**Product**
A small radio-controlled flapping-wing aircraft in the manner of a dragonfly, with one pair of beating wings.

**Who needs it and why**
- Flight laboratories that study flapping flight in indoor motion-capture rooms. The room's cameras do the measuring, so the craft carries no sensors.
- 20 craft a year.

**Flight targets**
- Flying mass 12 g.
- Span up to 320 mm, length up to 270 mm.
- 15 wingbeats a second for the whole flight; each wing sweeps at least 50°.
- The two wings stay within 5° of each other.
- Level flight at 6 m/s or slower, to stay inside the room.
- 7 minutes on one 3.7 V lithium cell, at about 2 W.
- By radio: turn left and right, climb and descend. Other trim may be set by hand on the ground.

**Handling**
- Launched by hand; caught by hand or in a net.
- Battery changed between flights without tools.
- A wing held still at full power must not break the drive.
- A high-speed camera in front must see the wing drive at work.

**Environment**
- Indoors, still air, 15 to 30 °C, 30 to 70 % humidity.

**Must work with**
- The laboratories' 2.4 GHz transmitters.

**Cost and maker**
- Parts and labour below €700 a craft.
- Made by a small instrument workshop. Skilled handwork is available, but no single part may need more than €500 of tooling.

# The design

## What 12 grams and 15 beats ask for

Stations run aft from the crank gear's front face.

- **Lift.** Two wings of about 53 cm² each, at 6 m/s and 14 g, need a lift coefficient of 0.137 N / (21.6 Pa × 0.0106 m²) = 0.6. That is reasonable for thin film wings, so I chose 130 mm spars and a 60 mm chord; flight must show that they are enough.
- **Wing root.** I take a peak of 35 mN·m per wing, mostly inertia, and up to 6 N in the linkage. Both are estimates still to be tested.
- **Energy.** 2 W for 0.12 h is 0.24 Wh. A 90 mAh cell holds 0.33 Wh and weighs 2.6 g.

## Getting from a fast motor to a slow wing

A 6 × 15 mm coreless motor weighs 1.7 g. At 3.7 V and 50,000 rpm it gives 0.71 mN·m per ampere. At 0.5 A that is 0.32 mN·m after friction, with 0.5² × 2.5 Ω = 0.6 W of heat in the winding, about 0.7 W with friction.

The crank needs about 5.2 mN·m at 15 beats (estimate).

| Reduction | Result |
|---|---|
| 22:1 in one stage | a 9-tooth pinion needs a 198-tooth wheel, 60 mm across |
| 16:1 in two stages | 0.41 mN·m, 0.6 A and nearly 1 W of heat |
| **22:1 in two stages** | 0.32 × 22 × 0.8 = 5.6 mN·m, taken as 5.5; largest wheel 18.4 mm |

The stages are 33/9 and 60/10 at module 0.3. The motor turns at 15 × 22 × 60 = 19,800 rpm.

## Two wings from one crank

The hinges stand 21 mm apart, 17.5 mm above the crank. A 6 mm throw, a 17.5 mm rod and a 12 mm arm swing the left rocker through 60°.

| Coupling | Result |
|---|---|
| Two rods on one crank pin | wings up to 5.1° apart; the pin overhangs by another rod's thickness |
| Toothed sectors on the rockers | in step, but 35 / 10.5 = 3.3 N reverses on fine teeth, and the sectors need cutting |
| **One rod; the left arm's pin runs in a slot of the right arm** | up to 3.3° apart; milled with plain cutters |

The pin travels from 9.0 to 12.2 mm from the right hinge. The slot leaves it 0.25 mm at the inner end and 0.45 mm at the outer. With the wings fully up, the right arm clears the crank gear's teeth by 0.7 mm.

The crank pin overhangs the gear, so a 0.6 mm boss lengthens its seat. The nylon's peak pressure at 6 N is then about 22 MPa; without the boss it would be near 70.

## Wings that twist, but only so far

A 0.9 mm carbon spar sees 35 N·mm / 0.072 mm³ = 490 MPa at the root. A 0.7 mm spar would see about 1,040 MPa, which leaves little for reversing bending.

The film is 0.025 mm polyester, held by a strip folded round the spar and stiffened by flat veins. A tape from each root's rear corner to a cross bar above the truss stops the trailing edge from dropping past 20°, as set with the wings about 15° up. Upward, it comes taut again at nearly the same angle; in between, only spar, strip and veins resist the twist.

## A spine of rods and thread

A 1 mm printed nylon plate, 85 × 20 mm, would weigh 1.7 g. The truss rods weigh 0.37 g: a 1.5 mm boom rising at 11.5°, a 0.6 mm top rod, a strut, a brace and a post. Aramid thread and glue join them, which suits a shop with skilled hands. The drive sits in front of an open nose frame, in view of the camera.

## Steering without a heavy tail

The whole fan swings as a rudder. The 1.7 g servo could sit at the tail, but 60 mm further aft it would move the balance by 1.7 × 60 / 14 = 7 mm, out of an estimated 20 mm of margin. It sits amidships and works a 60 mm pushrod. Levers of 5 mm at both ends give 1:1.

Pitch is set by hand. Two O-rings, squeezed 20 %, hold the fan by friction between stops at 10° down and 70° up. The throttle makes the craft climb.

| Axis | Needs | Has |
|---|---|---|
| Crank | 5.2 mN·m mean | 5.5 lasting, 17 stalled |
| Rudder | 0.7 mN·m | 2 lasting, 5 stalled |
| Elevator | 5 mN·m | about 20 from the rings |

Needs, and the holding torques of servo and rings, are estimates.

## Making twenty without moulds

A €3,000 mould would add €150 to each of a year's craft and break the tooling limit, so nothing is moulded. Powder-printed teeth would be too coarse at module 0.3, so the gears are hobbed.

| Pieces | Material | Process and what it asks |
|---|---|---|
| Nose frame | PA6-GF30 | milled, bosses up, so one set-up fixes the gear centres |
| Crank gear, idler wheel | PA6 | turned, hobbed on their bores; the crank pin's boss is milled |
| Two pinions | acetal | turned, hobbed; the idler pinion's hexagon is milled |
| Rockers; connecting rod | PA6; acetal | milled |
| Crank shaft; crank and wrist pins | 11SMnPb30; C10C | turned; the soft pins are peened |
| Hinge pins, idler pin, kingpin | stainless 303 | turned, knurled |
| Crank sleeve; boom ferrule | brass; aluminium | turned |
| Films, strips, veins, root tapes, hems | PET | laser-cut; strips and tail film folded hot |
| Saddle, cell clip, cross bar, board seats, tail mount, yoke, fork | PA12 | powder-printed; rod sockets and pivot holes drilled to size |
| Pushrod | stainless 304 | bent wire |
| Board | FR4 | four layers |

Bought in: motor, servo, cell, carbon rod, thread, connectors, E-clip, O-rings, trim screw and nut, tether and insulating tape, foam strip.

## Leads and board

The board hangs on the truss's left, with a 2.4 GHz receiver, the motor switch and the servo output. Its three plugs differ, so they can't be swapped. Polyimide tape keeps the conducting boom off the board. The motor stalls at 3.7 / 2.5 = 1.5 A; its connector carries 3 A.

Left on, a stall would cook the winding, so the board must measure the motor's current across a 0.05 Ω resistor. The model doesn't have this yet: its board acts only on low voltage or lost signal. When the mean over 0.2 s passes 0.9 A, against 0.5 A in flight, it should switch the motor off until the throttle is closed. Even on a full cell at 4.2 V, a stall would then put at most 7.1 W × 0.2 s = 1.4 J into the winding, which would warm some 0.2 g of copper by about 18 °C (estimate).

## Building and servicing

1. Fit the sleeve, motor and idler to the nose frame.
2. Build the linkage aside, grease it, slide it in, then fit the hinge pins and E-clip.
3. In a jig, add the nose rod and saddle, lash the motor, then add and lash the other rods.
4. Add the clip, servo, board and tail mount. Hook in the pushrod before the kingpin closes the yoke.
5. Fit the fan, wings, tethers and cell.

The cell slides out aft past a latch. The motor is harder: it must move back 7.3 mm before its pinion is clear of the frame, and the cell clip's front wall stands 2.7 mm behind it. The glued clip has to come off first.

## Check against the brief

| Target | Verdict |
|---|---|
| 12 g | **Missed.** Motor, servo, cell and connectors 6.4 g, rods and thread 1.2 g, the rest about 6.6 g with leads: about 14 g, to be weighed. Before release either a third must come off that rest, for which I see no cheap way, or the buyer must accept 14 g, the mass I have used for the lift. |
| Span 320 mm | Met: 283 mm |
| Length 270 mm | Met: 238 mm with the fan flat |
| 15 beats a second | To be tested; torque margin only about 6 %, and only with greased joints |
| Sweep 50° | Met: 60° left, 59° right |
| Wings within 5° | To be tested: 3.3° by geometry and about 4° with play, but the arms also bend under load, by an amount still to be worked out for damp nylon |
| 6 m/s | To be tested; 4.5 m/s estimated |
| 7 minutes, 3.7 V, 2 W | To be tested; on paper it uses 72 % of the cell |
| Turn, climb, descend | To be tested |
| 2.4 GHz | To be tested: the receiver has the band, but must also match the transmitter's protocol |
| Hand launch and catch | To be tested; no landing gear, so a floor landing falls on motor ring and cell cage |
| Battery without tools | Met for a single change: the 0.8 mm latch and the plug give way by hand. The socket's rated matings must be checked against a craft's flights, and a connector made for more chosen if they fall short |
| Held wing | To be tested: the stalled winding takes 1.5² × 2.5 = 5.6 W, nine times its heat in flight, and nothing in the model cuts it yet; the board needs the cut-off above. Before release a motor must survive a held wing on test, at low throttle too: below 0.9 A nothing cuts the stall, and the winding takes 0.9² × 2.5 = 2 W if the switch's pulses leave the current smooth, or up to 0.9 × 4.2 = 3.8 W on a full cell if they chop it, until the pilot closes the throttle. So a slower trip must follow the winding's heat. Also to be tested: teeth see 17 / 9 = 1.9 N, but rod force climbs near dead centre, and the loads there on rod, pins and arms need a sum first |
| Drive visible | Met: gear, rod and rockers lie ahead of the frame's face at 2.8 mm |
| Indoors, 15 to 30 °C, 30 to 70 % humidity | To be tested: damp swells the nylon arms and takes some of the 0.7 mm clearance. The nylon gears swell too, with only 0.05 mm of backlash: work out both at 70 %, and thin the teeth if they bind |
| €700 | Not costed; served by printing, milling and hand lashing, whose hours must be priced with the parts |
| €500 tooling per part | Not costed; no moulds, but the hobs need a quote |

Nothing stores the wings' energy, so the crank's speed swings by about a third each way within a turn (estimate). That saves springs and mass but stays open: the current's peaks add heat that the 6 % torque margin leaves out. It must be calculated, and hinge springs added if the motor can't bear it.

The model doesn't yet have the lighter parts that 12 g would need: its parts are still those of the 14 g craft.

design.py (build123d, millimetres) builds the pieces and their assembly, and ends with product, the parts list, where each made piece names the folder of its shop programs. Its other words: bodies: what moves as one, the first standing still; joins: how the copies of a body hold; joints: a tree, each at 0 in the pose drawn; flexible: thin and springy; stops: copies that meet at the end of a range; loops: pins that close a linkage; couples: gears, screws, belts and cables; cables: drawn only; order: each copy with the way it comes from, and how far; show: about six seconds of the product at work; stands: false if it is held, hung or bolted down; set: formed after fitting; along: threaded on before the wire is fixed; slings: cloth or cord fast to two bodies; in_place: wound, tied or threaded where it sits; yearly: how many are made in a year; spec: the ratings, loads, sizes and flows of such a product; drives: what moves each axis; balances: it walks, flies, swims or balances; tolerances: datums, sizes and fits that matter, by piece. Part 1 of 2:

FILE: design.py
"""Flapping-wing micro air vehicle. x runs from nose to tail, y to the right wing, z up."""
import cmath
import math
from bisect import bisect
from itertools import accumulate
from math import acos, atan2, cos, degrees, hypot, radians, sin, tan

from build123d import *

# ---- Gears: 33/9 and 60/10 give 22:1
MODULE = 0.3
PRESSURE_ANGLE = 20
SHIFT = 0.3  # plus on the pinions, minus on the wheels
BACKLASH = 0.05  # taken off the wheels
MOTOR_TEETH, IDLER_TEETH, PINION_TEETH, CRANK_TEETH = 9, 33, 10, 60
CRANK_Z = 20.3
IDLER_SWING, MOTOR_SWING = 14, 4  # lines of centres, from plumb toward the right wing
CRANK_FACE, CRANK_HUB_D, CRANK_HUB_L, CRANK_BORE = 1.2, 4, 2.6, 2
CRANK_HOLE_D, CRANK_HOLE_R, CRANK_HOLE_PITCH, CRANK_HOLES = 4.2, 5.2, 66, 5
CRANK_THROW, PIN_BOSS_H = 6, 0.6  # a boss under the rod's eye lengthens the crank pin's seat
IDLER_FACE, IDLER_HEX = 1, 2.1  # the wheel sits on a hexagon of its pinion
IDLER_HOLE_D, IDLER_HOLE_R, IDLER_HOLES = 2.2, 2.8, 3
PINION_FACE, PINION_L, PINION_SPIGOT_D, HEX_GRIP = 1.6, 2.85, 2.4, 0.02
HEX_PLACE = 0.02  # plus or minus, on each flat from the idler's axis: the hexagon also centres the wheel's fine teeth
MOTOR_PINION_L, MOTOR_PINION_BORE = 3.2, 0.75  # 0.05 under the shaft, as the motor's maker asks; pressed on until flush with its end

# ---- Stations along x; the crank gear's face is 0
ROD_X, ROCKER_X, MOTOR_PINION_X, IDLER_X, FRAME_X = -1.8, -0.6, -0.5, 1.5, 2.8
END_PLAY = 0.1
LEAD_IN, MOUTH = 0.15, 0.3  # chamfers of pins, and of seats and sockets
ROCKER_W = 3.1

# ---- Pins: a knurled seat goes into a through hole, up to a shoulder that sets the end play
PIN_SEAT, IDLER_SEAT, PIN_GRIP = 1.2, 0.9, 0.01
SHOULDER_D, SHOULDER_RUN, IDLER_RUN = 1.5, 1.55, 1.2
LINK_PIN = dict(d=PIN_SEAT + PIN_GRIP, shoulder_d=SHOULDER_D)
ROD_PIN = dict(LINK_PIN, head_d=2.2, shoulder=ROCKER_X - ROD_X + END_PLAY)
HINGE_PIN = dict(LINK_PIN, length=7.5, head_d=2.6, head_h=1.1, shoulder=FRAME_X - ROCKER_X + END_PLAY)
CRANK_PIN = dict(ROD_PIN, length=CRANK_FACE - ROD_X + END_PLAY, head_h=1.2)
WRIST_PIN = dict(ROD_PIN, length=ROCKER_X + ROCKER_W - ROD_X + END_PLAY, head_h=0.5)
STAKE_D = PIN_SEAT + 2 * MOUTH  # the tips of the rod's two pins are peened flush into countersinks
IDLER_PIN = dict(d=IDLER_SEAT + PIN_GRIP, length=6, head_d=1.8, head_h=0.4, shoulder_d=1.15, shoulder=3)
CRANK_SHAFT = dict(d=1.96, length=10.7, head_d=2.5, head_h=0.3, shoulder_d=CRANK_BORE + PIN_GRIP, shoulder=2.5)
E_CLIP_GROOVE_D, E_CLIP_GROOVE_W, E_CLIP_D, E_CLIP_T, E_CLIP_MOUTH = 1.5, 0.45, 4, 0.4, 1.3  # DIN 6799
SLEEVE_D, SLEEVE_BORE, SLEEVE_L, SLEEVE_FLANGE_D, SLEEVE_FLANGE_H = 2.75, 2, 5.6, 3.6, 1.1  # its ends take the thrust of gear and clip

# ---- Nose frame; y and height are from the crank axis
PLATE_T, HEAD_T, BOSS_H, TALL_BOSS_H = 1.2, 2.2, 4, 5.5  # the head, from the crank up to the hinges, carries the rod's force
HINGE_Y, HINGE_RISE, HINGE_BOSS_D = 10.5, 17.5, 3  # so high that the arms, with their play and give, stay off the crank gear's teeth
FRAME_THROAT = (3.5, 14.2)
FRAME_SHOULDER = (5.4, 12.8)
FRAME_WAIST = (3.3, 4.5)
FRAME_HIP = (4.4, -10)
FRAME_KNEE = (-2, -13)
FRAME_FILLET = 0.8
FRAME_HOLE_D, FRAME_HOLE_Y, FRAME_HOLE_RISE = 3.2, 2.4, 10.8
CRANK_BOSS_D, SLEEVE_SEAT_D = 4.2, 2.8
TOP_BOSS_D, TOP_SOCKET_L = 1.9, 4.5
FOOT_BOSS_D, MOTOR_RING_D, MOTOR_SEAT_D, PINION_HOLE_D = 3, 7.6, 5.97, 4  # the foot closes round the motor, which is pressed in up to the plate
GLUE_GAP, PRINT_GAP = 0.05, 0.3  # on the diameter of a drilled socket and of a printed one

# ---- Linkage
ROD_L, ROD_T, ROD_W, ROD_EYE_D = 17.5, 1.1, 2, 2.6
ROCKER_HUB_D, COLLAR_D, COLLAR_H = 3.2, 2.4, 0.2  # the collar keeps the arm off the frame
ARM_L, ARM_END_D = 12, 2.8
ARM_BELLY_D, ARM_BELLY_FROM = 4.2, 3.2  # both arms deepen toward the slot's inner end, where blade and cheeks bend most
CHEEK_T, CHEEK_FROM, BLADE_T, CHEEK_FILLET = 0.9, 6.3, 1.1, 0.5  # the left arm is a fork round the blade of the right one
CHEEK_GAP = ROCKER_W - 2 * CHEEK_T
SLOT_W, SLOT_FROM, SLOT_TO = 1.3, 8.8, 12.6  # the left rocker's pin drives the right rocker; the slot leaves it room to overrun at both ends of the stroke
DIHEDRAL = 11.5  # of the spar, with the arm level
SPAR_RISE, SOCKET_OUT, SOCKET_IN, SOCKET_H, SPAR_SEAT = 1.7, 3.2, 3.6, 2.2, 2.4
SPAR_D, WING_L = 0.9, 129.5

# ---- Wings: (along the spar, aft of it)
FILM_T, VEIN_T, TAPE_T = 0.025, 0.5, 0.05
FILM_FROM = 0.6  # the film begins just behind the spar
STRIP_FROM, STRIP_LAP = 7, 3  # the strip is folded right round the spar, and laps both faces of the film
STRIP_R, STRIP_RISE, STRIP_KNEE_R = SPAR_D / 2 + 0.01, 55, 0.3  # its lower leg rises to the film close behind the spar
WING_ROOT = [(5, FILM_FROM), (9, 8), (12, 19), (18, 30), (27, 43)]
WING_EDGE = [WING_ROOT[-1], (37, 47), (48, 53), (60, 59), (71, 60), (91, 51), (112, 38), (126, 21), (131, FILM_FROM)]
TAPE_EDGE = [(34, 45), (27, 34), (22, 20), (21, FILM_FROM)]
VEIN_W, VEIN_STEM_W = 0.8, 1.8
VEIN_STEM = [(9, 2), (60, 2)]  # bonded on the strip, so that the veins bear on the spar
VEINS = [[(39, 2), (50, 19), (53, 42)], [(46, 2), (62, 11), (75, 25)], [(59, 2), (82, 8), (100, 19)], [(58, 1.6), (90, 2.2), (112, 4.5)]]
TWIST_LIMIT = 20
TWIST = {-1: -TWIST_LIMIT, 1: 2}
TETHER_AT, TETHER_PAD, TETHER_W, TETHER_NECK, TETHER_EYE_D, TETHER_DROOP = (28, 39), 3, 5, 1.4, 2.8, 33  # at the root's rear corner

# ---- Truss of pultruded carbon rod
TOP_ROD_D, TOP_ROD_Z, TOP_ROD_END = 0.6, 25.1, 88.5
BOOM_D, BOOM_X, BOOM_Z, BOOM_RISE = 1.5, 4, 6.8, 11.5
SPLICE_AT, BOOM_END = 18.5, 99.5  # along the boom
FERRULE_D, FERRULE_L = 2.6, 6
NODE_X = 17
STRUT_D, STRUT_FOOT = 0.8, (4.6, 9.1)
BRACE_D, BRACE_X = 0.6, 28.5
POST_D, POST_X, POST_LEAN, POST_L = 1.2, 80.5, 15, 20
ROD_TAIL = 1.2  # a lapped rod runs on past its crossing
BAR_D, BAR_Z, PEG_SEAT_H, PEG_D, PEG_H, KNOB_D = 2.2, 37, 2.6, 1.4, 3, 2.4
POST_BOSS_D, POST_SEAT, POST_CAP = 2.8, 3, 0.8  # the cross bar's socket stops on the post's end
THREAD, THREAD_GROOVE, FINE_THREAD = 0.5, 0.06, 0.3
MOTOR_LASHING_X, SOCKET_LASHING_X = 11.5, 10.2
STAY_X, STAY_FAN, REAR_STAY_X, REAR_STAY_LEAN = 12.5, (11, 7, 3, -1), 20.6, 10

# ---- Motor: coreless 6 x 15, under its lashing
CORELESS_MOTOR_D = 6  # can diameter
CORELESS_MOTOR_L = 15  # can length, without the front bearing's nose
CORELESS_MOTOR_SHAFT = 0.8  # shaft diameter
CORELESS_MOTOR_E = 4.5  # shaft length from the front face
CORELESS_MOTOR_NOSE = 2.2  # diameter of the front bearing's nose
SADDLE_FROM, SADDLE_TO = 7.1, 16.1  # a wedge between can and nose rod, pushed forward until snug and glued to the rod; the lashing bears on it
SADDLE_FOOT_W, SADDLE_FOOT_R, SADDLE_TOP_W, SADDLE_TOP_DROP = 3.4, 2.2, 1.8, 0.3

# ---- Tail: the yoke swings on a kingpin in the mount's clevis
RUDDER_X, YOKE_L, YOKE_RISE = 107, 16, 3.5
ELEVATOR, FLIGHT_TRIM = 55, 10
RUDDER_THROW, ELEVATOR_STOPS = 30, (-10, 70)
MOUNT_D, MOUNT_SEAT = 3.2, 4.5
CLEVIS_D, CLEVIS_LUG_T, CLEVIS_THROAT, CLEVIS_BACK_T = 3.4, 1.3, 3, 1.8
BARREL_D, BARREL_H, BARREL_DROP, KINGPIN_RUN = 3.2, 4.5, 1.3, 1.25
KINGPIN = dict(d=PIN_SEAT + PIN_GRIP, length=BARREL_H + PRINT_GAP + 2 * CLEVIS_LUG_T, head_d=2, head_h=0.4)
YOKE_BEAM_D, YOKE_HEAD_D, YOKE_HEAD_W = 2.8, 6.6, 2.2
STOP_R, STOP_T, TONGUE_FROM, TONGUE_T = 5.2, 1.4, 3.8, 2  # the fork's bridge stops on two horns of the yoke's head
RING_BORE, RING_CORD, RING_GAP, SPIGOT_H = 4, 1, 0.8, 0.5  # two O-rings on spigots, squeezed 20 % by the trim screw, hold the elevator
FORK_CHEEK_T, FORK_NECK_W, FORK_BRIDGE_TO, FORK_LEG_D, FORK_LEG_FROM, FORK_LEG_L = 1, 2.6, 6.6, 2.2, 6, 12
TRIM_D, TRIM_PITCH, TRIM_L, TRIM_HEAD_D, TRIM_HEAD_H = 1.6, 0.35, 8, 3.2, 1.3  # M1.6
FAN_ANGLE, FAN_ROD_D, FAN_ROD_FROM, FAN_L = 30, 0.5, 7, 112
FAN_DIHEDRAL = 20  # the fan's halves form a shallow V about a keel rod, and so act as a fin too
FAN_FILM_FROM, FAN_LAP, FAN_SCALLOP, HEM_W, ROD_LASHING_AT = 16.5, 1, 1, 2.5, 14

# ---- Rudder servo; its horn and the yoke's tiller are parallel and equally long
SERVO_X, SERVO_L, SERVO_W, SERVO_H, SERVO_GEARS_H = 47.4, 13.5, 6.2, 16, 2.5  # the 1.7 g size
SERVO_LUGS_L, SERVO_LUGS_UP, SERVO_LUG_T, SERVO_LUG_PITCH, SERVO_LUG_HOLE = 19.7, 11, 0.8, 17, 1
SPLINE_D, SPLINE_SEAT, HORN_HUB_D, HORN_RISE = 2, 2, 3.4, 1
LEVER_L, LEVER_T, LEVER_END_D, LEVER_HOLE_D = 5, 1, 2.4, 0.6
WIRE_D, WIRE_BEND_R, WIRE_TAIL = 0.5, 0.75, 1.5  # a Z at each end keeps the pushrod in

# ---- Board, on the left of the truss
BOARD_X, BOARD_Z, BOARD_L, BOARD_H, BOARD_T, BOARD_R = 49, 5.3, 28, 18.5, 0.8, 1
BOARD_TIES, NOTCH_W, NOTCH_DEPTH = (7.6, 20.6), 1.4, 0.5
SEAT_L, SEAT_LIP_T, SEAT_LIP_H, SEAT_PLAY = 3, 0.8, 1.2, 0.1  # each tie draws the board up into a slotted seat on the top rod, keyed in its notch
# name: place of the mouth on the board, its direction, width, depth, height; the three plugs can't be swapped
SOCKETS = {"Motor": ((0.4, 9.2), 180, 8.25, 6.1, 2),  # Molex Pico-Lock 1.5, 3 poles
           "Tail": ((14, 17.6), 90, 5, 4.25, 2.9),  # JST SH, 3 poles
           "Cell": ((27.6, 13), 0, 6.75, 6.1, 2)}  # Molex Pico-Lock 1.5, 2 poles
SOCKET_WALL, PLUG_OUT, PLUG_GRIP = 0.35, 2, 0.02
BOARD_TAPE_AT, BOARD_TAPE_W = (0.5, 7.5), 9.5  # carbon conducts: tape keeps the boom off the board's vias

# ---- Cell: it lies flat under the boom, close behind the motor, where it balances the craft
CELL_X, CELL_Y, CELL_Z, CELL_L, CELL_W, CELL_T = 22.5, -1.5, 0.8, 26.5, 15, 3  # front, middle, underside
PAD_L, PAD_W, PAD_T = 19, 6, 1  # squeezed from 1.5
# The clip; its stations are from the cell's front. The cell slides through two hoops against a wall, and a latch shuts it in
CLIP_T, CLIP_PLAY, ROOF_L = 0.8, 0.4, 20
HOOPS, HOOP_W = (2, 14.5), 2.5
LATCH_W, LATCH_H, LATCH_LAND, LATCH_RAMP = 4, 0.8, 0.4, 1.8
CLIP_WEB = [(2, 5.2), (ROOF_L, 5.2), (27, TOP_ROD_Z), (20.5, TOP_ROD_Z), (12.5, 9.5)]
BOOM_CHANNEL, TOP_CHANNEL, SERVO_BAND_H = (12, 23), (19.5, 29.5), 2.5


def polar(r, angle):
    return Vector(r * cos(radians(angle)), r * sin(radians(angle)))


# ---- Places worked out from the sizes
IDLER_AT = polar(MODULE * (CRANK_TEETH + PINION_TEETH) / 2, IDLER_SWING - 90)
MOTOR_AT = IDLER_AT + polar(MODULE * (IDLER_TEETH + MOTOR_TEETH) / 2, MOTOR_SWING - 90)
MOTOR_X = FRAME_X + PLATE_T
SPAR_X = ROCKER_X + ROCKER_W / 2
SLEEVE_X = FRAME_X + TALL_BOSS_H
E_CLIP_X = SLEEVE_X + SLEEVE_FLANGE_H + END_PLAY
FORK_INSIDE = YOKE_HEAD_W / 2 + RING_GAP
FORK_OUTSIDE = FORK_INSIDE + FORK_CHEEK_T
BOOM_WAY = Vector(cos(radians(BOOM_RISE)), 0, sin(radians(BOOM_RISE)))
POST_WAY = Vector(sin(radians(POST_LEAN)), 0, cos(radians(POST_LEAN)))
X, Y, Z = Vector(1, 0, 0), Vector(0, 1, 0), Vector(0, 0, 1)


def nose(x, at=(0, 0)):
    """The point at station x; at is (y, height) from the crank axis."""
    return Vector(x, Vector(at).X, CRANK_Z + Vector(at).Y)


def on_nose(x, at=(0, 0), angle=0):
    return Plane(nose(x, at), x_dir=Y, z_dir=X).location * Rot(0, 0, angle)


def on_boom(x, y=0):
    return Vector(x, y, BOOM_Z + (x - BOOM_X) * tan(radians(BOOM_RISE)))


def along_boom(s):
    return on_boom(BOOM_X) + BOOM_WAY * s


def linkage(crank_angle):
    """Crank pin, wrist pin, and how far the left and the right arm point up."""
    pin, hinge = polar(CRANK_THROW, crank_angle), Vector(-HINGE_Y, HINGE_RISE)
    gap = pin - hinge
    left = degrees(atan2(gap.Y, gap.X) + acos((ARM_L ** 2 + gap.length ** 2 - ROD_L ** 2) / (2 * ARM_L * gap.length)))
    wrist = hinge + polar(ARM_L, left)
    return pin, wrist, {-1: left, 1: degrees(atan2(wrist.Y - HINGE_RISE, HINGE_Y - wrist.X))}


def meshing(phase, teeth, toward, other_teeth):
    """The angle of a tooth on the gear that lies in direction toward."""
    return toward + 180 - (180 - (toward - phase) * teeth) / other_teeth


def lapped(a, b, d, tails=(ROD_TAIL, ROD_TAIL)):
    way = (b - a).normalized()
    return a - way * tails[0], b + way * tails[1], d


CRANK_PIN_AT, WRIST_AT, ARM_ANGLE = linkage(0)
IDLER_PHASE = meshing(0, CRANK_TEETH, IDLER_SWING - 90, PINION_TEETH)
MOTOR_PHASE = meshing(IDLER_PHASE, IDLER_TEETH, MOTOR_SWING - 90, MOTOR_TEETH)

# Rods: one end, the other end, diameter
TOP_ROD = Vector(FRAME_X + TALL_BOSS_H - TOP_SOCKET_L, 0, TOP_ROD_Z), Vector(TOP_ROD_END, 0, TOP_ROD_Z), TOP_ROD_D
NOSE_ROD = along_boom(0), along_boom(SPLICE_AT), BOOM_D
BOOM = along_boom(SPLICE_AT), along_boom(BOOM_END), BOOM_D
STRUT_Y = (TOP_ROD_D + STRUT_D) / 2
STRUT = lapped(Vector(STRUT_FOOT[0], STRUT_Y, STRUT_FOOT[1]), Vector(NODE_X, STRUT_Y, TOP_ROD_Z), STRUT_D, (0, ROD_TAIL))
BRACE = lapped(Vector(NODE_X, -(TOP_ROD_D + BRACE_D) / 2, TOP_ROD_Z), on_boom(BRACE_X, -(BOOM_D + BRACE_D) / 2), BRACE_D)
POST_FOOT = on_boom(POST_X, (BOOM_D + POST_D) / 2)
POST = POST_FOOT - POST_WAY * 2 * ROD_TAIL, POST_FOOT + POST_WAY * (POST_L - 2 * ROD_TAIL), POST_D
POST_HEAD = POST_FOOT + POST_WAY * ((BAR_Z - POST_FOOT.Z) / POST_WAY.Z)
BAR_AT = Vector(POST_HEAD.X + (POST_D + BAR_D) / 2 / POST_WAY.Z, 0, BAR_Z)
POST_BOSS = POST[1] - POST_WAY * POST_SEAT, POST[1] + POST_WAY * POST_CAP, POST_BOSS_D
MOTOR_CAN = nose(MOTOR_X, MOTOR_AT), nose(MOTOR_X + CORELESS_MOTOR_L, MOTOR_AT), CORELESS_MOTOR_D

BOARD = Plane((BOARD_X, -BOOM_D / 2 - TAPE_T, BOARD_Z), x_dir=X, z_dir=-Y)
RUDDER_AT = on_boom(RUDDER_X)
YOKE = Pos(RUDDER_AT)
YOKE_HEAD = Vector(YOKE_L, 0, YOKE_RISE)
FAN = YOKE * Pos(YOKE_HEAD) * Rot(0, -ELEVATOR, 0)
YOKE_BEAM = Vector(0, 0, BARREL_H / 2 - BARREL_DROP), YOKE_HEAD, YOKE_BEAM_D
LEVER_Z = RUDDER_AT.Z - BARREL_DROP  # underside of horn and tiller
SERVO_AT = Vector(SERVO_X, BOOM_D / 2 + CLIP_T + (SERVO_W + PRINT_GAP) / 2, LEVER_Z - HORN_RISE)  # where the spline leaves the case
HORN_TIP = Vector(SERVO_X, SERVO_AT.Y + LEVER_L, LEVER_Z + LEVER_T / 2)
TILLER_TIP = Vector(RUDDER_X, LEVER_L, HORN_TIP.Z)
PUSHROD_L = (TILLER_TIP - HORN_TIP).length
CLIP_AT = X * CELL_X


def point(place, *xyz):
    return (place * Pos(*xyz)).position


def way(place, *xyz):
    return point(place, *xyz) - place.position


def on_rod(rod):
    return Plane(rod[0], z_dir=rod[1] - rod[0]).location


def spar_plane(side):
    """x runs out along the spar, y aft. side is -1 for the left wing, 1 for the right."""
    rise = radians(DIHEDRAL - ARM_ANGLE[side])
    out, up = Vector(0, side * cos(rise), sin(rise)), Vector(0, -side * sin(rise), cos(rise))
    return Plane(nose(SPAR_X, (side * HINGE_Y, HINGE_RISE)) + up * SPAR_RISE, x_dir=out, z_dir=up * -side)


def wing_layer(side, height=0, thickness=0, twist=None):
    """The place of a sheet whose underside lies so high above the film's upper face."""
    under = STRIP_R + height
    return spar_plane(side).location * Rot(-side * (TWIST[side] if twist is None else twist), 0, 0) * Pos(0, 0, under if side < 0 else -under - thickness)


def spar(side):
    plane = spar_plane(side)
    return plane.origin - plane.x_dir * SPAR_SEAT, plane.origin + plane.x_dir * WING_L, SPAR_D


def strip_place(side):
    return wing_layer(side, -STRIP_R) * (Pos(STRIP_FROM, 0) if side < 0 else Pos(WING_L, 0) * Rot(0, 180, 0))


def fan_way(side):
    """Along a tail rod; side 0 is the keel."""
    return polar(1, side * FAN_ANGLE).rotate(Axis.X, side * FAN_DIHEDRAL)


def fan_rod(side):
    return fan_way(side) * FAN_ROD_FROM, fan_way(side) * FAN_L, FAN_ROD_D


def fan_layer(side, depth, thickness):
    """The place of a sheet on one half of the fan, whose upper face lies so far under the rods."""
    top = -FAN_ROD_D / 2 - depth
    return Rot(side * FAN_DIHEDRAL, 0, 0) * (Pos(0, 0, top - thickness) if side > 0 else Pos(0, 0, top) * Rot(180, 0, 0))


def on_socket(name):
    at, angle = SOCKETS[name][:2]
    return BOARD.location * Pos(*at, BOARD_T) * Rot(0, 0, angle)


# ---- Shapes that several pieces share
UP = (Align.CENTER, Align.CENTER, Align.MIN)


def tip_radius(teeth, shift):
    return MODULE * (teeth / 2 + 1 + shift)


def gear_sketch(teeth, shift, backlash=0):
    """Involute teeth, the first on +x."""
    pressure = radians(PRESSURE_ANGLE)
    pitch, tip = MODULE * teeth / 2, tip_radius(teeth, shift)
    base, root = pitch * cos(pressure), tip - 2.25 * MODULE
    involute = lambda a: tan(a) - a
    thick = MODULE * (math.pi / 2 + 2 * shift * tan(pressure)) - backlash
    half = lambda r: degrees(thick / (2 * pitch) + involute(pressure) - involute(acos(min(1, base / r))))
    start = max(base, root)
    flank = (start, (start + tip) / 2, tip)
    step = 360 / teeth
    with BuildLine() as tooth:
        for s in (-1, 1):
            ThreePointArc(*[polar(r, s * half(r)) for r in flank])
            if root < base:
                Line(polar(root, s * half(root)), polar(base, s * half(base)))
        ThreePointArc(polar(tip, -half(tip)), polar(tip, 0), polar(tip, half(tip)))
        ThreePointArc(polar(root, half(root)), polar(root, step / 2), polar(root, step - half(root)))
    with BuildSketch() as sketch:
        make_face([edge.rotate(Axis.Z, k * step) for k in range(teeth) for edge in tooth.edges()])
    return sketch.sketch


def hull_sketch(circles, grow=0):
    """The outline of a taut band round circles (centre, radius)."""
    plain = [(p.X, p.Y, r) for p, r in circles]
    reach = lambda a: [x * cos(a) + y * sin(a) + r for x, y, r in plain]
    outermost = [circles[far.index(max(far))] for far in (reach(radians(a + 0.3)) for a in range(360))]
    met = [c for c, before in zip(outermost, outermost[-1:] + outermost) if c is not before]
    with BuildSketch() as sketch:
        if not met:
            with Locations(outermost[0][0]):
                Circle(outermost[0][1] + grow)
        else:
            pairs = list(zip(met, met[1:] + met[:1]))
            leave = [degrees(atan2((q - p).Y, (q - p).X) - acos((r - s) / (q - p).length)) for (p, r), (q, s) in pairs]
            with BuildLine():
                for k, ((p, r), (q, s)) in enumerate(pairs):
                    CenterArc(p, r + grow, leave[k - 1], (leave[k] - leave[k - 1]) % 360)
                    Line(p + polar(r + grow, leave[k]), q + polar(s + grow, leave[k]))
            make_face()
    return sketch.sketch


def rod_sections(plane, rods, width):
    """Circles that cover what the rods cut from a slice of that width; past a rod's end the thread falls back onto the first rod."""
    circles = []
    for a, b, rod_d in rods:
        a, b, r = plane.to_local_coords(a), plane.to_local_coords(b), rod_d / 2
        axis = (b - a).normalized()
        slant, reach = hypot(axis.X, axis.Y) / abs(axis.Z), -a.Z / axis.Z
        on = min(max(reach, 0), (b - a).length)
        centre, spread = a + axis * on, r / abs(axis.Z) - r + slant * width / 2
        centre = Vector(centre.X, centre.Y)
        if on != reach:
            centre += (circles[0][0] - centre) * min(1, abs(reach - on) / (6 * THREAD))
        if spread < 0.04:
            circles.append((centre, r + spread))
        else:
            circles += [(centre + Vector(axis.X, axis.Y).normalized() * s * spread, r) for s in (-1, 1)]
    return circles


def thread_turn(plane, rods, width, depth):
    """One band of thread in the plane, drawn tight round the rods that cross it."""
    circles = rod_sections(plane, rods, width)
    with BuildPart() as turn:
        with BuildSketch(plane.offset(-width / 2)):
            add(hull_sketch(circles, depth))
            add(hull_sketch(circles), mode=Mode.SUBTRACT)
        extrude(amount=width)
        fillet([e for f in turn.faces().filter_by(plane) for e in f.outer_wire().edges()], 0.4 * depth)
    return turn.part


def winding_section(plane, circles, depth, count=24):
    """The outside of a winding of that depth, as a smooth curve through evenly spaced points."""
    plain = [(complex(p.X, p.Y), r + depth) for p, r in circles]
    rim = []
    for k in range(181):
        out = cmath.rect(1, radians(2 * k))
        centre, r = max(plain, key=lambda c: (c[0] / out).real + c[1])
        rim.append(centre + r * out)
    run = [0, *accumulate(abs(q - p) for p, q in zip(rim, rim[1:]))]
    around = [q - plain[0][0] for q in rim]
    start = next(at + abs(q - p) * p.imag / (p.imag - q.imag) for at, p, q in zip(run, around, around[1:]) if p.imag >= 0 > q.imag)
    points = []
    for k in range(count):
        i = bisect(run, s := (start + run[-1] * k / count) % run[-1]) - 1
        at = rim[i] + (rim[i + 1] - rim[i]) * (s - run[i]) / (run[i + 1] - run[i])
        points.append(plane.from_local_coords((at.real, at.imag)))
    return Face(Wire([Edge.make_spline(points, periodic=True, parameters=list(range(count + 1)))]))


def lashing(middle, axis, turns, rods, layers, packing=None):
    """Turns side by side along the axis; the piece's origin is its middle."""
    rods = [(a - middle, b - middle, rod_d) for a, b, rod_d in rods]
    axis = axis.normalized()
    with BuildPart() as wound:
        sections = []
        for k in range(2 * turns + 1):
            plane = Plane(axis * THREAD * (k - turns) / 2, z_dir=axis)
            sections.append(winding_section(plane, rod_sections(plane, rods, 0), THREAD * layers - (0 if k % 2 else THREAD_GROOVE)))
        loft(sections)
        add([bar_along(*rod) for rod in rods], mode=Mode.SUBTRACT)
        if packing:
            add(packing(), mode=Mode.SUBTRACT)
    return wound.part


def carbon_rod(rod):
    with BuildPart() as part:
        Cylinder(rod[2] / 2, (rod[1] - rod[0]).length, align=UP)
    return part.part


def headed_pin(d, length, head_d, head_h, shoulder_d=0, shoulder=0):
    """The head bears on z = 0."""
    with BuildPart() as pin:
        with BuildSketch(Plane.XZ):
            Polygon((0, -head_h), (head_d / 2 - LEAD_IN, -head_h), (head_d / 2, LEAD_IN - head_h), (head_d / 2, 0), (d / 2, 0),
                    (d / 2, length - 2 * LEAD_IN), (d / 2 - LEAD_IN, length), (0, length), align=None)
        revolve(axis=Axis.Z)
        if shoulder:
            Cylinder(shoulder_d / 2, shoulder, align=UP)
    return pin.part


def staked_pin(pin):
    with BuildPart() as part:
        add(headed_pin(**pin))
        with Locations((0, 0, pin["length"] - MOUTH)):
            Cone(PIN_SEAT / 2, STAKE_D / 2, MOUTH, align=UP)
    return part.part


def bar_along(a, b, d):
    """A round bar, or a hole, from a to b."""
    return Solid.make_cylinder(d / 2, (b - a).length, Plane(a, z_dir=b - a))


def socket_hole(floor, mouth, d):
    """A drilled hole with a lead-in, whose cone runs out past the mouth."""
    out = (mouth - floor).normalized()
    return bar_along(floor, mouth, d) + Solid.make_cone(d / 2, d / 2 + 2 * MOUTH, 2 * MOUTH, Plane(mouth - out * MOUTH, z_dir=out))


# ---- Nose
def frame_outline():
    with BuildSketch() as outline:
        for s in (-1, 1):
            flip = lambda p: Vector(s * p[0], p[1])
            add(hull_sketch([(flip((HINGE_Y, HINGE_RISE)), HINGE_BOSS_D / 2), (flip(FRAME_THROAT) - Vector(0, 1.6), 1.6)]))
        Polygon(*[(-y, z) for y, z in (FRAME_THROAT, FRAME_SHOULDER, FRAME_WAIST)], FRAME_KNEE, MOTOR_AT, FRAME_HIP,
                FRAME_WAIST, FRAME_SHOULDER, FRAME_THROAT, align=None)
        add(foot_outline())
        fillet(inside_corners(outline.sketch), FRAME_FILLET)
    return outline.sketch


def inside_corners(sketch):
    face, found = sketch.faces()[0], []
    edges = face.outer_wire().edges()
    for vertex in face.outer_wire().vertices():
        at = Vector(vertex)
        a, b = [(edge % end) * (1 - 2 * end) for edge in edges for end in (0, 1) if (edge @ end - at).length < 1e-4]
        if (a + b).length > 0.05 and not face.is_inside(at + (a + b).normalized() * 0.05):
            found.append(vertex)
    return found


def foot_outline():
    """One block holds the idler pin, the nose rod and the strut, and closes round the motor as a ring."""
    return hull_sketch([(MOTOR_AT, MOTOR_RING_D / 2), (IDLER_AT, FOOT_BOSS_D / 2), (Vector(STRUT_Y, IDLER_AT.Y), FOOT_BOSS_D / 2),
                        (Vector(0, BOOM_Z - CRANK_Z), FOOT_BOSS_D / 2 + 0.1)])


def head_outline():
    with BuildSketch() as head:
        add(frame_outline())
        Rectangle(4 * HINGE_Y, 2 * HINGE_RISE, align=(Align.CENTER, Align.MIN), mode=Mode.INTERSECT)
    return head.sketch


def spine_outline():
    """One rib holds the crank's sleeve and the top rod."""
    return hull_sketch([(Vector(0, 0), CRANK_BOSS_D / 2), (Vector(TOP_BOSS_AT), TOP_BOSS_D / 2)])


HINGES = [(s * HINGE_Y, HINGE_RISE) for s in (-1, 1)]
FRAME_HOLES = [(s * FRAME_HOLE_Y, FRAME_HOLE_RISE) for s in (-1, 1)]
TOP_BOSS_AT = (0, TOP_ROD_Z - CRANK_Z)


def frame_sockets():
    """Floor, mouth and diameter of the two slanted sockets, in the frame's own axes."""
    own = Plane(on_nose(FRAME_X))
    ends = on_boom(FRAME_X + BOSS_H), STRUT[0] + (STRUT[1] - STRUT[0]).normalized() * BOSS_H
    return [(own.to_local_coords(rod[0]), own.to_local_coords(end), rod[2] + GLUE_GAP) for rod, end in zip((NOSE_ROD, STRUT), ends)]


def make_nose_frame():
    with BuildPart() as frame:
        extrude(frame_outline(), PLATE_T, dir=Z)
        extrude(head_outline(), HEAD_T, dir=Z)
        with BuildSketch():
            add(foot_outline())
            with Locations(*HINGES):
                Circle(HINGE_BOSS_D / 2)
        extrude(amount=BOSS_H)
        extrude(spine_outline(), TALL_BOSS_H, dir=Z)
        with Locations(*FRAME_HOLES):
            Hole(FRAME_HOLE_D / 2)
        with Locations((0, 0, TALL_BOSS_H)):
            CounterSinkHole(SLEEVE_SEAT_D / 2, SLEEVE_SEAT_D / 2 + MOUTH, counter_sink_angle=90)
        with Locations(*HINGES):
            Hole(PIN_SEAT / 2)
        with Locations(IDLER_AT):
            Hole(IDLER_SEAT / 2)
        with Locations(MOTOR_AT):
            Hole(PINION_HOLE_D / 2)
        add(socket_hole(MOTOR_AT + Z * PLATE_T, MOTOR_AT + Z * BOSS_H, MOTOR_SEAT_D), mode=Mode.SUBTRACT)
        add(socket_hole(Vector(*TOP_BOSS_AT, TALL_BOSS_H - TOP_SOCKET_L), Vector(*TOP_BOSS_AT, TALL_BOSS_H), TOP_ROD_D + GLUE_GAP), mode=Mode.SUBTRACT)
        rod, strut = frame_sockets()
        add([socket_hole(*rod), bar_along(*strut)], mode=Mode.SUBTRACT)  # the strut enters on a slant, which leads it in
    return frame.part


def make_motor_saddle():
    """About the middle of the motor's lashing."""
    middle = on_boom(MOTOR_LASHING_X)
    with BuildPart() as saddle:
        for x in (SADDLE_FROM, SADDLE_TO):
            can, rod = nose(x, MOTOR_AT) - middle, on_boom(x) - middle
            top = (rod - can).length - SADDLE_TOP_DROP
            with BuildSketch(Plane(can, x_dir=rod - can, z_dir=X)):
                Polygon((SADDLE_FOOT_R, -SADDLE_FOOT_W / 2), (top, -SADDLE_TOP_W / 2), (top, SADDLE_TOP_W / 2), (SADDLE_FOOT_R, SADDLE_FOOT_W / 2), align=None)
        loft(ruled=True)
        add([bar_along(a - middle, b - middle, d) for a, b, d in (MOTOR_CAN, (*NOSE_ROD[:2], BOOM_D + GLUE_GAP))], mode=Mode.SUBTRACT)
    return saddle.part


CRANK_HOLES_AT = [polar(CRANK_HOLE_R, 180 + CRANK_HOLE_PITCH * (k - (CRANK_HOLES - 1) / 2)) for k in range(CRANK_HOLES)]
CRANK_PIN_SEAT = Vector(CRANK_THROW, 0, -PIN_BOSS_H), Vector(CRANK_THROW, 0, CRANK_FACE), PIN_SEAT
IDLER_HOLES_AT = [polar(IDLER_HOLE_R, 360 * k / IDLER_HOLES) for k in range(IDLER_HOLES)]


def make_crank_gear():
    with BuildPart() as gear:
        extrude(gear_sketch(CRANK_TEETH, -SHIFT, BACKLASH), CRANK_FACE, dir=Z)
        Cylinder(CRANK_HUB_D / 2, CRANK_HUB_L, align=UP)
        with Locations((CRANK_THROW, 0, -PIN_BOSS_H)):
            Cylinder(ROD_EYE_D / 2, PIN_BOSS_H, align=UP)
        Hole(CRANK_BORE / 2)
        with Locations(*CRANK_HOLES_AT):
            Hole(CRANK_HOLE_D / 2)
        add(socket_hole(*CRANK_PIN_SEAT), mode=Mode.SUBTRACT)
    return gear.part


def hexagon(across_flats):
    with BuildSketch() as sketch:
        RegularPolygon(across_flats / 2, 6, major_radius=False)
    return sketch.sketch


def make_idler_wheel():
    with BuildPart() as wheel:
        extrude(gear_sketch(IDLER_TEETH, -SHIFT, BACKLASH), IDLER_FACE, dir=Z)
        extrude(hexagon(IDLER_HEX), IDLER_FACE, dir=Z, mode=Mode.SUBTRACT)
        with Locations(*IDLER_HOLES_AT):
            Hole(IDLER_HOLE_D / 2)
    return wheel.part


def make_idler_pinion():
    with BuildPart() as pinion:
        Cylinder(PINION_SPIGOT_D / 2, PINION_L, align=UP)
        chamfer(pinion.edges().group_by(Axis.Z)[-1], LEAD_IN)
        extrude(hexagon(IDLER_HEX + HEX_GRIP), PINION_L, dir=Z, mode=Mode.INTERSECT)
        extrude(gear_sketch(PINION_TEETH, SHIFT), PINION_FACE, dir=Z)
        Hole(IDLER_RUN / 2)
    return pinion.part


def make_motor_pinion():
    with BuildPart() as pinion:
        extrude(gear_sketch(MOTOR_TEETH, SHIFT), MOTOR_PINION_L, dir=Z)
        with Locations((0, 0, MOTOR_PINION_L)):
            CounterSinkHole(MOTOR_PINION_BORE / 2, MOTOR_PINION_BORE / 2 + LEAD_IN, counter_sink_angle=90)
    return pinion.part


def make_crank_sleeve():
    """The flange bears on z = 0."""
    with BuildPart() as sleeve:
        add(headed_pin(SLEEVE_D, SLEEVE_L, SLEEVE_FLANGE_D, SLEEVE_FLANGE_H))
        Hole(SLEEVE_BORE / 2)
    return sleeve.part


def make_crank_shaft():
    with BuildPart() as shaft:
        add(headed_pin(**CRANK_SHAFT))
        with BuildSketch(Plane.XY.offset(E_CLIP_X + E_CLIP_T)):
            Circle(E_CLIP_D / 2)
            Circle(E_CLIP_GROOVE_D / 2, mode=Mode.SUBTRACT)
        extrude(amount=-E_CLIP_GROOVE_W, mode=Mode.SUBTRACT)
    return shaft.part


def make_e_clip():
    with BuildPart() as clip:
        with BuildSketch():
            Circle(E_CLIP_D / 2)
            Circle(E_CLIP_GROOVE_D / 2, mode=Mode.SUBTRACT)
            Rectangle(E_CLIP_D, E_CLIP_MOUTH, align=(Align.MIN, Align.CENTER), mode=Mode.SUBTRACT)
        extrude(amount=E_CLIP_T)
    return clip.part


def make_hinge_pin():
    return headed_pin(**HINGE_PIN)


def make_idler_pin():
    return headed_pin(**IDLER_PIN)


def make_crank_pin():
    return staked_pin(CRANK_PIN)


def make_wrist_pin():
    return staked_pin(WRIST_PIN)


def rod_outline():
    with BuildSketch() as outline:
        with Locations((ROD_L / 2, 0)):
            Rectangle(ROD_L, ROD_W)
        with Locations((0, 0), (ROD_L, 0)):
            Circle(ROD_EYE_D / 2)
        fillet(inside_corners(outline.sketch), FRAME_FILLET)
    return outline.sketch


def make_connecting_rod():
    with BuildPart() as rod:
        extrude(rod_outline(), ROD_T, dir=Z)
        with Locations((0, 0), (ROD_L, 0)):
            Hole(SHOULDER_RUN / 2)
    return rod.part


def rocker_head():
    """Hub and spar socket; the arm points along +x."""
    with BuildSketch() as head:
        with Locations(Rot(0, 0, -DIHEDRAL) * Pos((SOCKET_IN - SOCKET_OUT) / 2, SPAR_RISE)):
            RectangleRounded(SOCKET_IN + SOCKET_OUT, SOCKET_H, 0.4)
        Circle(ROCKER_HUB_D / 2)
        fillet(inside_corners(head.sketch), 0.8)
    return head.sketch


def rocker_outline(reach):
    with BuildSketch() as outline:
        add(rocker_head())
        end = Vector(reach, 0), ARM_END_D / 2
        add(hull_sketch([(Vector(0, 0), ROCKER_HUB_D / 2), end]))
        add(hull_sketch([(Vector(ARM_BELLY_FROM, 0), ARM_END_D / 2), (Vector(SLOT_FROM, 0), ARM_BELLY_D / 2), end]))
        fillet(inside_corners(outline.sketch), 0.8)
    return outline.sketch


def spar_socket():
    place = Rot(0, 0, -DIHEDRAL)
    return point(place, SPAR_SEAT, SPAR_RISE, ROCKER_W / 2), point(place, -SOCKET_OUT, SPAR_RISE, ROCKER_W / 2), SPAR_D + GLUE_GAP


def rocker(reach):
    """The front face lies on z = 0."""
    with BuildPart() as part:
        extrude(rocker_outline(reach), ROCKER_W, dir=Z)
        Cylinder(COLLAR_D / 2, ROCKER_W + COLLAR_H, align=UP)
        Hole(SHOULDER_RUN / 2)
        add(socket_hole(*spar_socket()), mode=Mode.SUBTRACT)
    return part.part


def arm_relief(middle, width):
    """What is cut from the arm's end, seen from its edge: so wide, about that depth behind the front face."""
    with BuildSketch() as relief:
        with Locations((CHEEK_FROM + ARM_L / 2, middle)):
            RectangleRounded(ARM_L, width, CHEEK_FILLET)
    return relief.sketch


def make_left_rocker():
    with BuildPart() as part:
        add(rocker(ARM_L))
        add(socket_hole(X * ARM_L, X * ARM_L + Z * ROCKER_W, PIN_SEAT), mode=Mode.SUBTRACT)
        with BuildSketch(Plane.XZ):
            add(arm_relief(ROCKER_W / 2, CHEEK_GAP))
        extrude(amount=ROCKER_HUB_D, both=True, mode=Mode.SUBTRACT)
    return part.part


def make_right_rocker():
    with BuildPart() as part:
        add(rocker(SLOT_TO))
        with BuildSketch():
            with Locations(((SLOT_FROM + SLOT_TO) / 2, 0)):
                SlotCenterToCenter(SLOT_TO - SLOT_FROM, SLOT_W)
        extrude(amount=ROCKER_W, mode=Mode.SUBTRACT)
        with BuildSketch(Plane.XZ):
            for face in (0, ROCKER_W):
                add(arm_relief(face, ROCKER_W - BLADE_T))
        extrude(amount=ROCKER_HUB_D, both=True, mode=Mode.SUBTRACT)
        mirror(about=Plane.XZ, mode=Mode.REPLACE)
    return part.part


def make_coreless_motor_can():
    with BuildPart() as can:
        with Locations((0, 0, -CORELESS_MOTOR_L / 2)):
            Cylinder(CORELESS_MOTOR_D / 2, CORELESS_MOTOR_L)
        fillet(can.edges().group_by(Axis.Z)[-1], 0.4)  # drawn can: rounded at the front, rolled over the plastic cap at the rear
        with Locations((0, 0, 0.2)):
            Cylinder(CORELESS_MOTOR_NOSE / 2, 0.6)
        with Locations((0, 0, -CORELESS_MOTOR_L)):
            Cylinder(CORELESS_MOTOR_D / 2 - 0.5, 0.8, mode=Mode.SUBTRACT)  # the rear cap lies 0.4 inside the rim
        with PolarLocations(CORELESS_MOTOR_D * 0.3, 3, 90):
            Hole(0.35, 0.6)  # vent dimples
        with Locations((0, 0, 0.5)):
            Hole(CORELESS_MOTOR_SHAFT / 2 + 0.03, CORELESS_MOTOR_L - 1.5)
    return can.part


def make_coreless_motor_shaft():
    with BuildPart() as shaft:
        with Locations((0, 0, CORELESS_MOTOR_E)):
            Cylinder(CORELESS_MOTOR_SHAFT / 2, CORELESS_MOTOR_E + CORELESS_MOTOR_L - 3, align=(Align.CENTER, Align.CENTER, Align.MAX))
        chamfer(shaft.edges().group_by(Axis.Z)[-1], 0.1)
    return shaft.part


# ---- Wings
def wing_outline():
    with BuildSketch() as outline:
        with BuildLine():
            Spline(*WING_ROOT)
            Spline(*WING_EDGE)
            Line(WING_EDGE[-1], WING_ROOT[0])
        make_face()
    return outline.sketch


def make_wing_film():
    with BuildPart() as film:
        extrude(wing_outline(), FILM_T, dir=Z)
    return film.part


def strip_ramp():
    """The straight between the strip's fold and its knee."""
    fold, knee, rise = STRIP_R + FILM_T / 2, STRIP_KNEE_R + FILM_T / 2, radians(STRIP_RISE)
    return (STRIP_R - 1.5 * FILM_T + fold * cos(rise) - knee * (1 - cos(rise))) / sin(rise)


STRIP_KNEE_AT = polar(STRIP_R + FILM_T + STRIP_KNEE_R, STRIP_RISE - 90) + polar(strip_ramp(), STRIP_RISE)  # its centre, aft of the spar and above it


def make_hinge_strip():
    """About the spar, which runs along x."""
    with BuildPart() as strip:
        with BuildSketch(Plane.YZ):
            with BuildLine():
                ends = []
                for fold, knee in ((STRIP_R, STRIP_KNEE_R + FILM_T), (STRIP_R + FILM_T, STRIP_KNEE_R)):
                    upper = Line((STRIP_LAP, fold), (0, fold))
                    wrap = CenterArc((0, 0), fold, 90, 180 + STRIP_RISE)
                    bend = CenterArc(STRIP_KNEE_AT, knee, 90, STRIP_RISE)
                    Line(wrap @ 1, bend @ 1)
                    ends.append((upper @ 0, Line(bend @ 0, (STRIP_LAP, STRIP_KNEE_AT.Y + knee)) @ 1))
                for end in zip(*ends):
                    Line(*end)
            make_face()
        extrude(amount=WING_L - STRIP_FROM, dir=X)
    return strip.part


def make_root_tape():
    with BuildPart() as tape:
        with BuildSketch():
            with BuildLine():
                Spline(*WING_ROOT)
                Line(WING_ROOT[-1], TAPE_EDGE[0])
                Spline(*TAPE_EDGE)
                Line(TAPE_EDGE[-1], WING_ROOT[0])
            make_face()
            Rectangle(WING_L, STRIP_LAP + END_PLAY, align=Align.MIN, mode=Mode.SUBTRACT)
        extrude(amount=TAPE_T, dir=Z)
    return tape.part


def make_wing_veins():
    with BuildPart() as veins:
        with BuildSketch():
            with Locations((Vector(VEIN_STEM[0]) + Vector(VEIN_STEM[1])) / 2):
                SlotCenterToCenter(VEIN_STEM[1][0] - VEIN_STEM[0][0], VEIN_STEM_W)
            for vein in VEINS:
                with BuildLine(mode=Mode.PRIVATE) as path:
                    ThreePointArc(*vein)
                SlotArc(path.edge(), VEIN_W)
        extrude(amount=VEIN_T, dir=Z)
    return veins.part


def peg_at(side):
    return BAR_AT + Vector(0, side * HINGE_Y, PEG_SEAT_H / 2)


def tether(side):
    """Tape from the wing's root to a peg of the cross bar; both are as long as the limit of twist asks, and bow inward short of it."""
    wing, peg = wing_layer(side, TAPE_T), peg_at(side)
    up = way(wing, 0, 0, -side)
    start = point(wing, *TETHER_AT)
    ahead = peg - start - up * (peg - start).dot(up)
    ahead, level = ahead.normalized(), Vector((peg - start).X, (peg - start).Y).normalized()
    first, last = start + ahead * TETHER_PAD * 1.6, peg - level * TETHER_EYE_D
    taut = (point(wing_layer(side, TAPE_T, twist=-TWIST_LIMIT), *TETHER_AT) - peg).length
    sag = 2 / math.pi * math.sqrt((last - first).length * max(0, taut - (peg - start).length))
    bow = (level.cross(Z) * side * cos(radians(TETHER_DROOP)) - Z * sin(radians(TETHER_DROOP))) * sag
    slack = 1 - abs(TWIST[side]) / TWIST_LIMIT
    rows = [(start, ahead, up, TETHER_W), (first, ahead, up, TETHER_W)]
    for t in (0.2, 0.4, 0.6, 0.8):
        along, hang = (ahead * (1 - t) + level * t).normalized(), slack * sin(math.pi * t)
        normal = (up * (1 - t) + Z * t + along.cross(Z) * side * hang).normalized()
        rows.append((first + (last - first) * t + bow * sin(math.pi * t), along, normal, TETHER_W + (TETHER_NECK - TETHER_W) * t * t))
    rows += [(last, level, Z, TETHER_NECK), (peg - level * TETHER_EYE_D / 3, level, Z, TETHER_NECK)]
    with BuildPart() as tape:
        sections = []
        for at, along, normal, width in rows:
            across, at = normal.cross(along).normalized() * width / 2, at - peg
            sections.append(Face(Wire.make_polygon([at - across, at + across, at + across + normal * TAPE_T, at - across + normal * TAPE_T])))
        loft(sections, ruled=True)
        Cylinder(TETHER_EYE_D / 2, TAPE_T, align=UP)
        Cylinder(PEG_D / 2, 1, mode=Mode.SUBTRACT)
    return tape.part


POST_SOCKET = POST[1] - BAR_AT, POST_BOSS[0] - BAR_AT, POST_D + GLUE_GAP


def make_cross_bar():
    with BuildPart() as bar:
        Cylinder(BAR_D / 2, 2 * HINGE_Y, rotation=(90, 0, 0))
        with Locations(*[(0, s * HINGE_Y) for s in (-1, 1)]):
            Cylinder(TETHER_EYE_D / 2, PEG_SEAT_H)
            Cylinder(PEG_D / 2, PEG_H, align=UP)
        with Locations(*[(0, s * HINGE_Y, PEG_H) for s in (-1, 1)]):
            Sphere(KNOB_D / 2)
        add(bar_along(POST_BOSS[0] - BAR_AT, POST_BOSS[1] - BAR_AT, POST_BOSS_D))
        add(socket_hole(*POST_SOCKET), mode=Mode.SUBTRACT)
    return bar.part


# ---- Truss
def make_boom_ferrule():
    with BuildPart() as ferrule:
        Cylinder(FERRULE_D / 2, FERRULE_L)
        chamfer(ferrule.edges().filter_by(GeomType.CIRCLE), LEAD_IN)
        Hole((BOOM_D + GLUE_GAP) / 2)
    return ferrule.part


def seat_circles():
    """Round the top rod and the two lips, in y and z from the top rod."""
    back, top, r = BOARD.origin.Y + SEAT_PLAY, BOARD_Z + BOARD_H - TOP_ROD_Z, SEAT_LIP_T / 3
    front = back - BOARD_T - 2 * SEAT_PLAY - SEAT_LIP_T + r
    return [(Vector(-TOP_ROD_D / 2, 0), (TOP_ROD_D + PRINT_GAP) / 2 + CLIP_T), (Vector(front, top + SEAT_LIP_T - r), r),
            (Vector(front, top - SEAT_LIP_H + r), r), (Vector(back + SEAT_LIP_T - r, top - SEAT_LIP_H + r), r)]


def make_board_seat():
    """About the top rod, which runs along x."""
    middle, top = BOARD.origin.Y - BOARD_T / 2, BOARD_Z + BOARD_H - TOP_ROD_Z
    with BuildPart() as seat:
        with BuildSketch(Plane.YZ):
            add(hull_sketch(seat_circles()))
            add(rod_groove(TOP_ROD_D, 1), mode=Mode.SUBTRACT)
            with Locations((middle, top)):
                Rectangle(BOARD_T + 2 * SEAT_PLAY, 2 * SEAT_LIP_H, align=(Align.CENTER, Align.MAX), mode=Mode.SUBTRACT)
        extrude(amount=SEAT_L / 2, both=True)
        with Locations((0, middle, top)):
            Box(NOTCH_W - SEAT_PLAY, BOARD_T + 2 * SEAT_PLAY, NOTCH_DEPTH - SEAT_PLAY, align=(Align.CENTER, Align.CENTER, Align.MAX))
    return seat.part


def rod_groove(d, side):
    """A printed groove that opens toward that side; the rod lies on its floor."""
    with BuildSketch() as groove:
        with Locations((side * (PRINT_GAP / 2 - GLUE_GAP / 2 + d), 0)):
            SlotCenterToCenter(2 * d, d + PRINT_GAP)
    return groove.sketch


def board_tie(u):
    """Through the board's lower notch, round the boom and over the seat."""
    middle, r = on_boom(BOARD_X + u), 0.1
    notch = [(BOARD.from_local_coords((0, NOTCH_DEPTH + r / 2, w)), 2 * r) for w in (r / 2, BOARD_T - r / 2)]
    seat = [(Vector(BOARD_X, at.X, TOP_ROD_Z + at.Y), 2 * radius) for at, radius in seat_circles()]
    rods = [BOOM, *[(at, at + X * BOARD_L, d) for at, d in notch + seat]]
    return thread_turn(Plane.YZ, [(a - middle, b - middle, d) for a, b, d in rods], 3 * FINE_THREAD, FINE_THREAD)

MOUNT = along_boom(BOOM_END - MOUNT_SEAT), RUDDER_AT - BOOM_WAY * (CLEVIS_THROAT + CLEVIS_BACK_T / 2), MOUNT_D

# name: middle, axis, turns, what it goes round, layers
LASHINGS = {
    "Motor lashing": (on_boom(MOTOR_LASHING_X), X, 17, [MOTOR_CAN, NOSE_ROD], 1, make_motor_saddle),
    "Socket lashing": (Vector(SOCKET_LASHING_X, 0, TOP_ROD_Z), X, 7, [TOP_ROD], 1.6),
    "Top node lashing": (Vector(NODE_X, 0, TOP_ROD_Z), X, 9, [TOP_ROD, STRUT, BRACE], 1.2),
    "Boom node lashing": (on_boom(BRACE_X - 0.6), X, 7, [BOOM, BRACE], 1.2),
    "Post lashing": (POST_FOOT, BOOM_WAY + POST_WAY, 5, [BOOM, POST], 1),
    "Top rod lashing": (on_boom(TOP_ROD_END - 2), X, 7, [BOOM, TOP_ROD], 1),
    "Bar lashing": (POST_HEAD, POST_WAY + Y, 6, [(BAR_AT - Y * HINGE_Y, BAR_AT + Y * HINGE_Y, BAR_D), POST_BOSS, POST], 1),
    "Mount lashing": (along_boom(BOOM_END - MOUNT_SEAT / 2), BOOM_WAY, 8, [MOUNT], 1.6),
    "Yoke lashing": (point(YOKE, YOKE_BEAM[0] + (YOKE_BEAM[1] - YOKE_BEAM[0]) * 0.45), YOKE_BEAM[1] - YOKE_BEAM[0], 17,
                     [(point(YOKE, YOKE_BEAM[0]), point(YOKE, YOKE_BEAM[1]), YOKE_BEAM_D)], 2),
}
ROD_LASHING = Z * (ROD_LASHING_AT - FAN_ROD_FROM), Z, 7, [(Vector(), Z * FAN_L, FAN_ROD_D)], 1.4
LASHED_MOTOR = [(*MOTOR_CAN[:2], CORELESS_MOTOR_D + 2 * THREAD), (*NOSE_ROD[:2], BOOM_D + 2 * THREAD + GLUE_GAP)]


def stays(x, leans, rods):
    """Long turns over the top rod and under the rods or the motor below it."""
    top = Vector(x, 0, TOP_ROD_Z)
    rods = [(a - top, b - top, d) for a, b, d in (TOP_ROD, *rods)]
    with BuildPart() as wound:
        for k, lean in enumerate(leans):
            axis = Vector(cos(radians(lean)), 0, -sin(radians(lean)))
            add(thread_turn(Plane(X * k * THREAD, z_dir=axis), rods, FINE_THREAD, FINE_THREAD))
        if len(leans) > 1:  # the hitch that gathers them
            add(bar_along(-X * 0.8 * THREAD, X * (len(leans) - 0.2) * THREAD, TOP_ROD_D + 3 * THREAD))
            add(bar_along(*rods[0]), mode=Mode.SUBTRACT)
    return wound.part


# ---- Tail
# Floor, mouth, diameter; these are drilled to size after printing
CLEVIS_LOW = -BARREL_DROP - PRINT_GAP / 2 - CLEVIS_LUG_T
MOUNT_SOCKET = BOOM[1] - RUDDER_AT, MOUNT[0] - RUDDER_AT, BOOM_D + GLUE_GAP
KINGPIN_SEAT = Z * CLEVIS_LOW, Z * (CLEVIS_LOW + KINGPIN["length"]), PIN_SEAT
BARREL_BORE = -Z * BARREL_DROP, Z * (BARREL_H - BARREL_DROP), KINGPIN_RUN
TILLER_HOLE = Vector(0, LEVER_L, -BARREL_DROP), Vector(0, LEVER_L, LEVER_T - BARREL_DROP), LEVER_HOLE_D
FORK_SOCKETS = [(fan_way(s) * FAN_ROD_FROM, fan_way(s) * FORK_LEG_L, FAN_ROD_D + GLUE_GAP) for s in (-1, 0, 1)]


def make_tail_mount():
    """About the rudder's axis. The truss jig holds it by the clevis's flat underside while its glue sets."""
    with BuildPart() as mount:
        with BuildSketch(Plane.XY.offset(CLEVIS_LOW)):
            Circle(CLEVIS_D / 2)
            Rectangle(CLEVIS_THROAT + CLEVIS_BACK_T, CLEVIS_D, align=(Align.MAX, Align.CENTER))
        extrude(amount=KINGPIN["length"])
        with BuildSketch(Plane.XZ):
            with Locations((0, YOKE_BEAM[0].Z)):
                RectangleRounded(2 * CLEVIS_THROAT, BARREL_H + PRINT_GAP, 0.5)
        extrude(amount=CLEVIS_D, both=True, mode=Mode.SUBTRACT)
        add(bar_along(MOUNT[0] - RUDDER_AT, MOUNT[1] - RUDDER_AT, MOUNT_D))
        add([socket_hole(*hole) for hole in (MOUNT_SOCKET, KINGPIN_SEAT)], mode=Mode.SUBTRACT)
    return mount.part


def make_kingpin():
    return headed_pin(**KINGPIN)


def lever_outline(hub_d):
    return hull_sketch([(Vector(0, 0), hub_d / 2), (Vector(0, LEVER_L), LEVER_END_D / 2)])


def make_rudder_yoke():
    """About the rudder's axis. The beam ends clear of the rings, and the head tapers into it."""
    neck = (YOKE_BEAM[0] - YOKE_HEAD).normalized() * (YOKE_HEAD_D / 2 - END_PLAY)
    with BuildPart() as yoke:
        with BuildSketch(Plane.XY.offset(-BARREL_DROP)):
            add(lever_outline(BARREL_D))
        extrude(amount=LEVER_T)
        add(bar_along(*BARREL_BORE[:2], BARREL_D))
        add(bar_along(YOKE_BEAM[0], YOKE_HEAD + neck, YOKE_BEAM_D))
        with BuildSketch(Plane.XZ.shift_origin(YOKE_HEAD)):
            add(hull_sketch([(Vector(0, 0), YOKE_HEAD_D / 2), (Vector(neck.X, neck.Z), YOKE_BEAM_D / 2 - END_PLAY)]))
            for angle, s in zip(ELEVATOR_STOPS, (-1, 1)):
                with Locations(Rot(0, 0, angle) * Pos(0, s * (TONGUE_T + STOP_T) / 2)):
                    Rectangle(STOP_R, STOP_T, align=(Align.MIN, Align.CENTER))
        extrude(amount=YOKE_HEAD_W / 2, both=True)
        with Locations(YOKE_HEAD):
            Cylinder(RING_BORE / 2, YOKE_HEAD_W + 2 * SPIGOT_H, rotation=(90, 0, 0))
            Cylinder((TRIM_D + PRINT_GAP) / 2, 2 * FORK_OUTSIDE, rotation=(90, 0, 0), mode=Mode.SUBTRACT)
        add([socket_hole(*hole) for hole in (BARREL_BORE, TILLER_HOLE)], mode=Mode.SUBTRACT)
    return yoke.part


def make_tail_fork():
    """About the elevator's axis, with the keel along +x."""
    with BuildPart() as fork:
        with BuildSketch(Plane.XZ.offset(FORK_INSIDE)):
            add(hull_sketch([(Vector(0, 0), YOKE_HEAD_D / 2), (Vector(FORK_BRIDGE_TO - FORK_NECK_W / 2, 0), FORK_NECK_W / 2)]))
        extrude(amount=FORK_CHEEK_T)
        chamfer(fork.edges().group_by(Axis.Y)[-1], MOUTH)  # leads the rings in
        mirror(about=Plane.XZ)
        Cylinder((TRIM_D + PRINT_GAP) / 2, 4 * FORK_OUTSIDE, rotation=(90, 0, 0), mode=Mode.SUBTRACT)
        with Locations((TONGUE_FROM, 0)):
            Box(FORK_BRIDGE_TO - TONGUE_FROM, 2 * FORK_INSIDE + FORK_CHEEK_T, TONGUE_T, align=(Align.MIN, Align.CENTER, Align.CENTER))
        add([bar_along(fan_way(s) * FORK_LEG_FROM, fan_way(s) * FORK_LEG_L, FORK_LEG_D) for s in (-1, 0, 1)])
        add([socket_hole(*hole) for hole in FORK_SOCKETS], mode=Mode.SUBTRACT)
    return fork.part


def make_friction_ring():
    with BuildPart() as ring:
        Torus((RING_BORE + RING_CORD) / 2, RING_CORD / 2)
    return ring.part
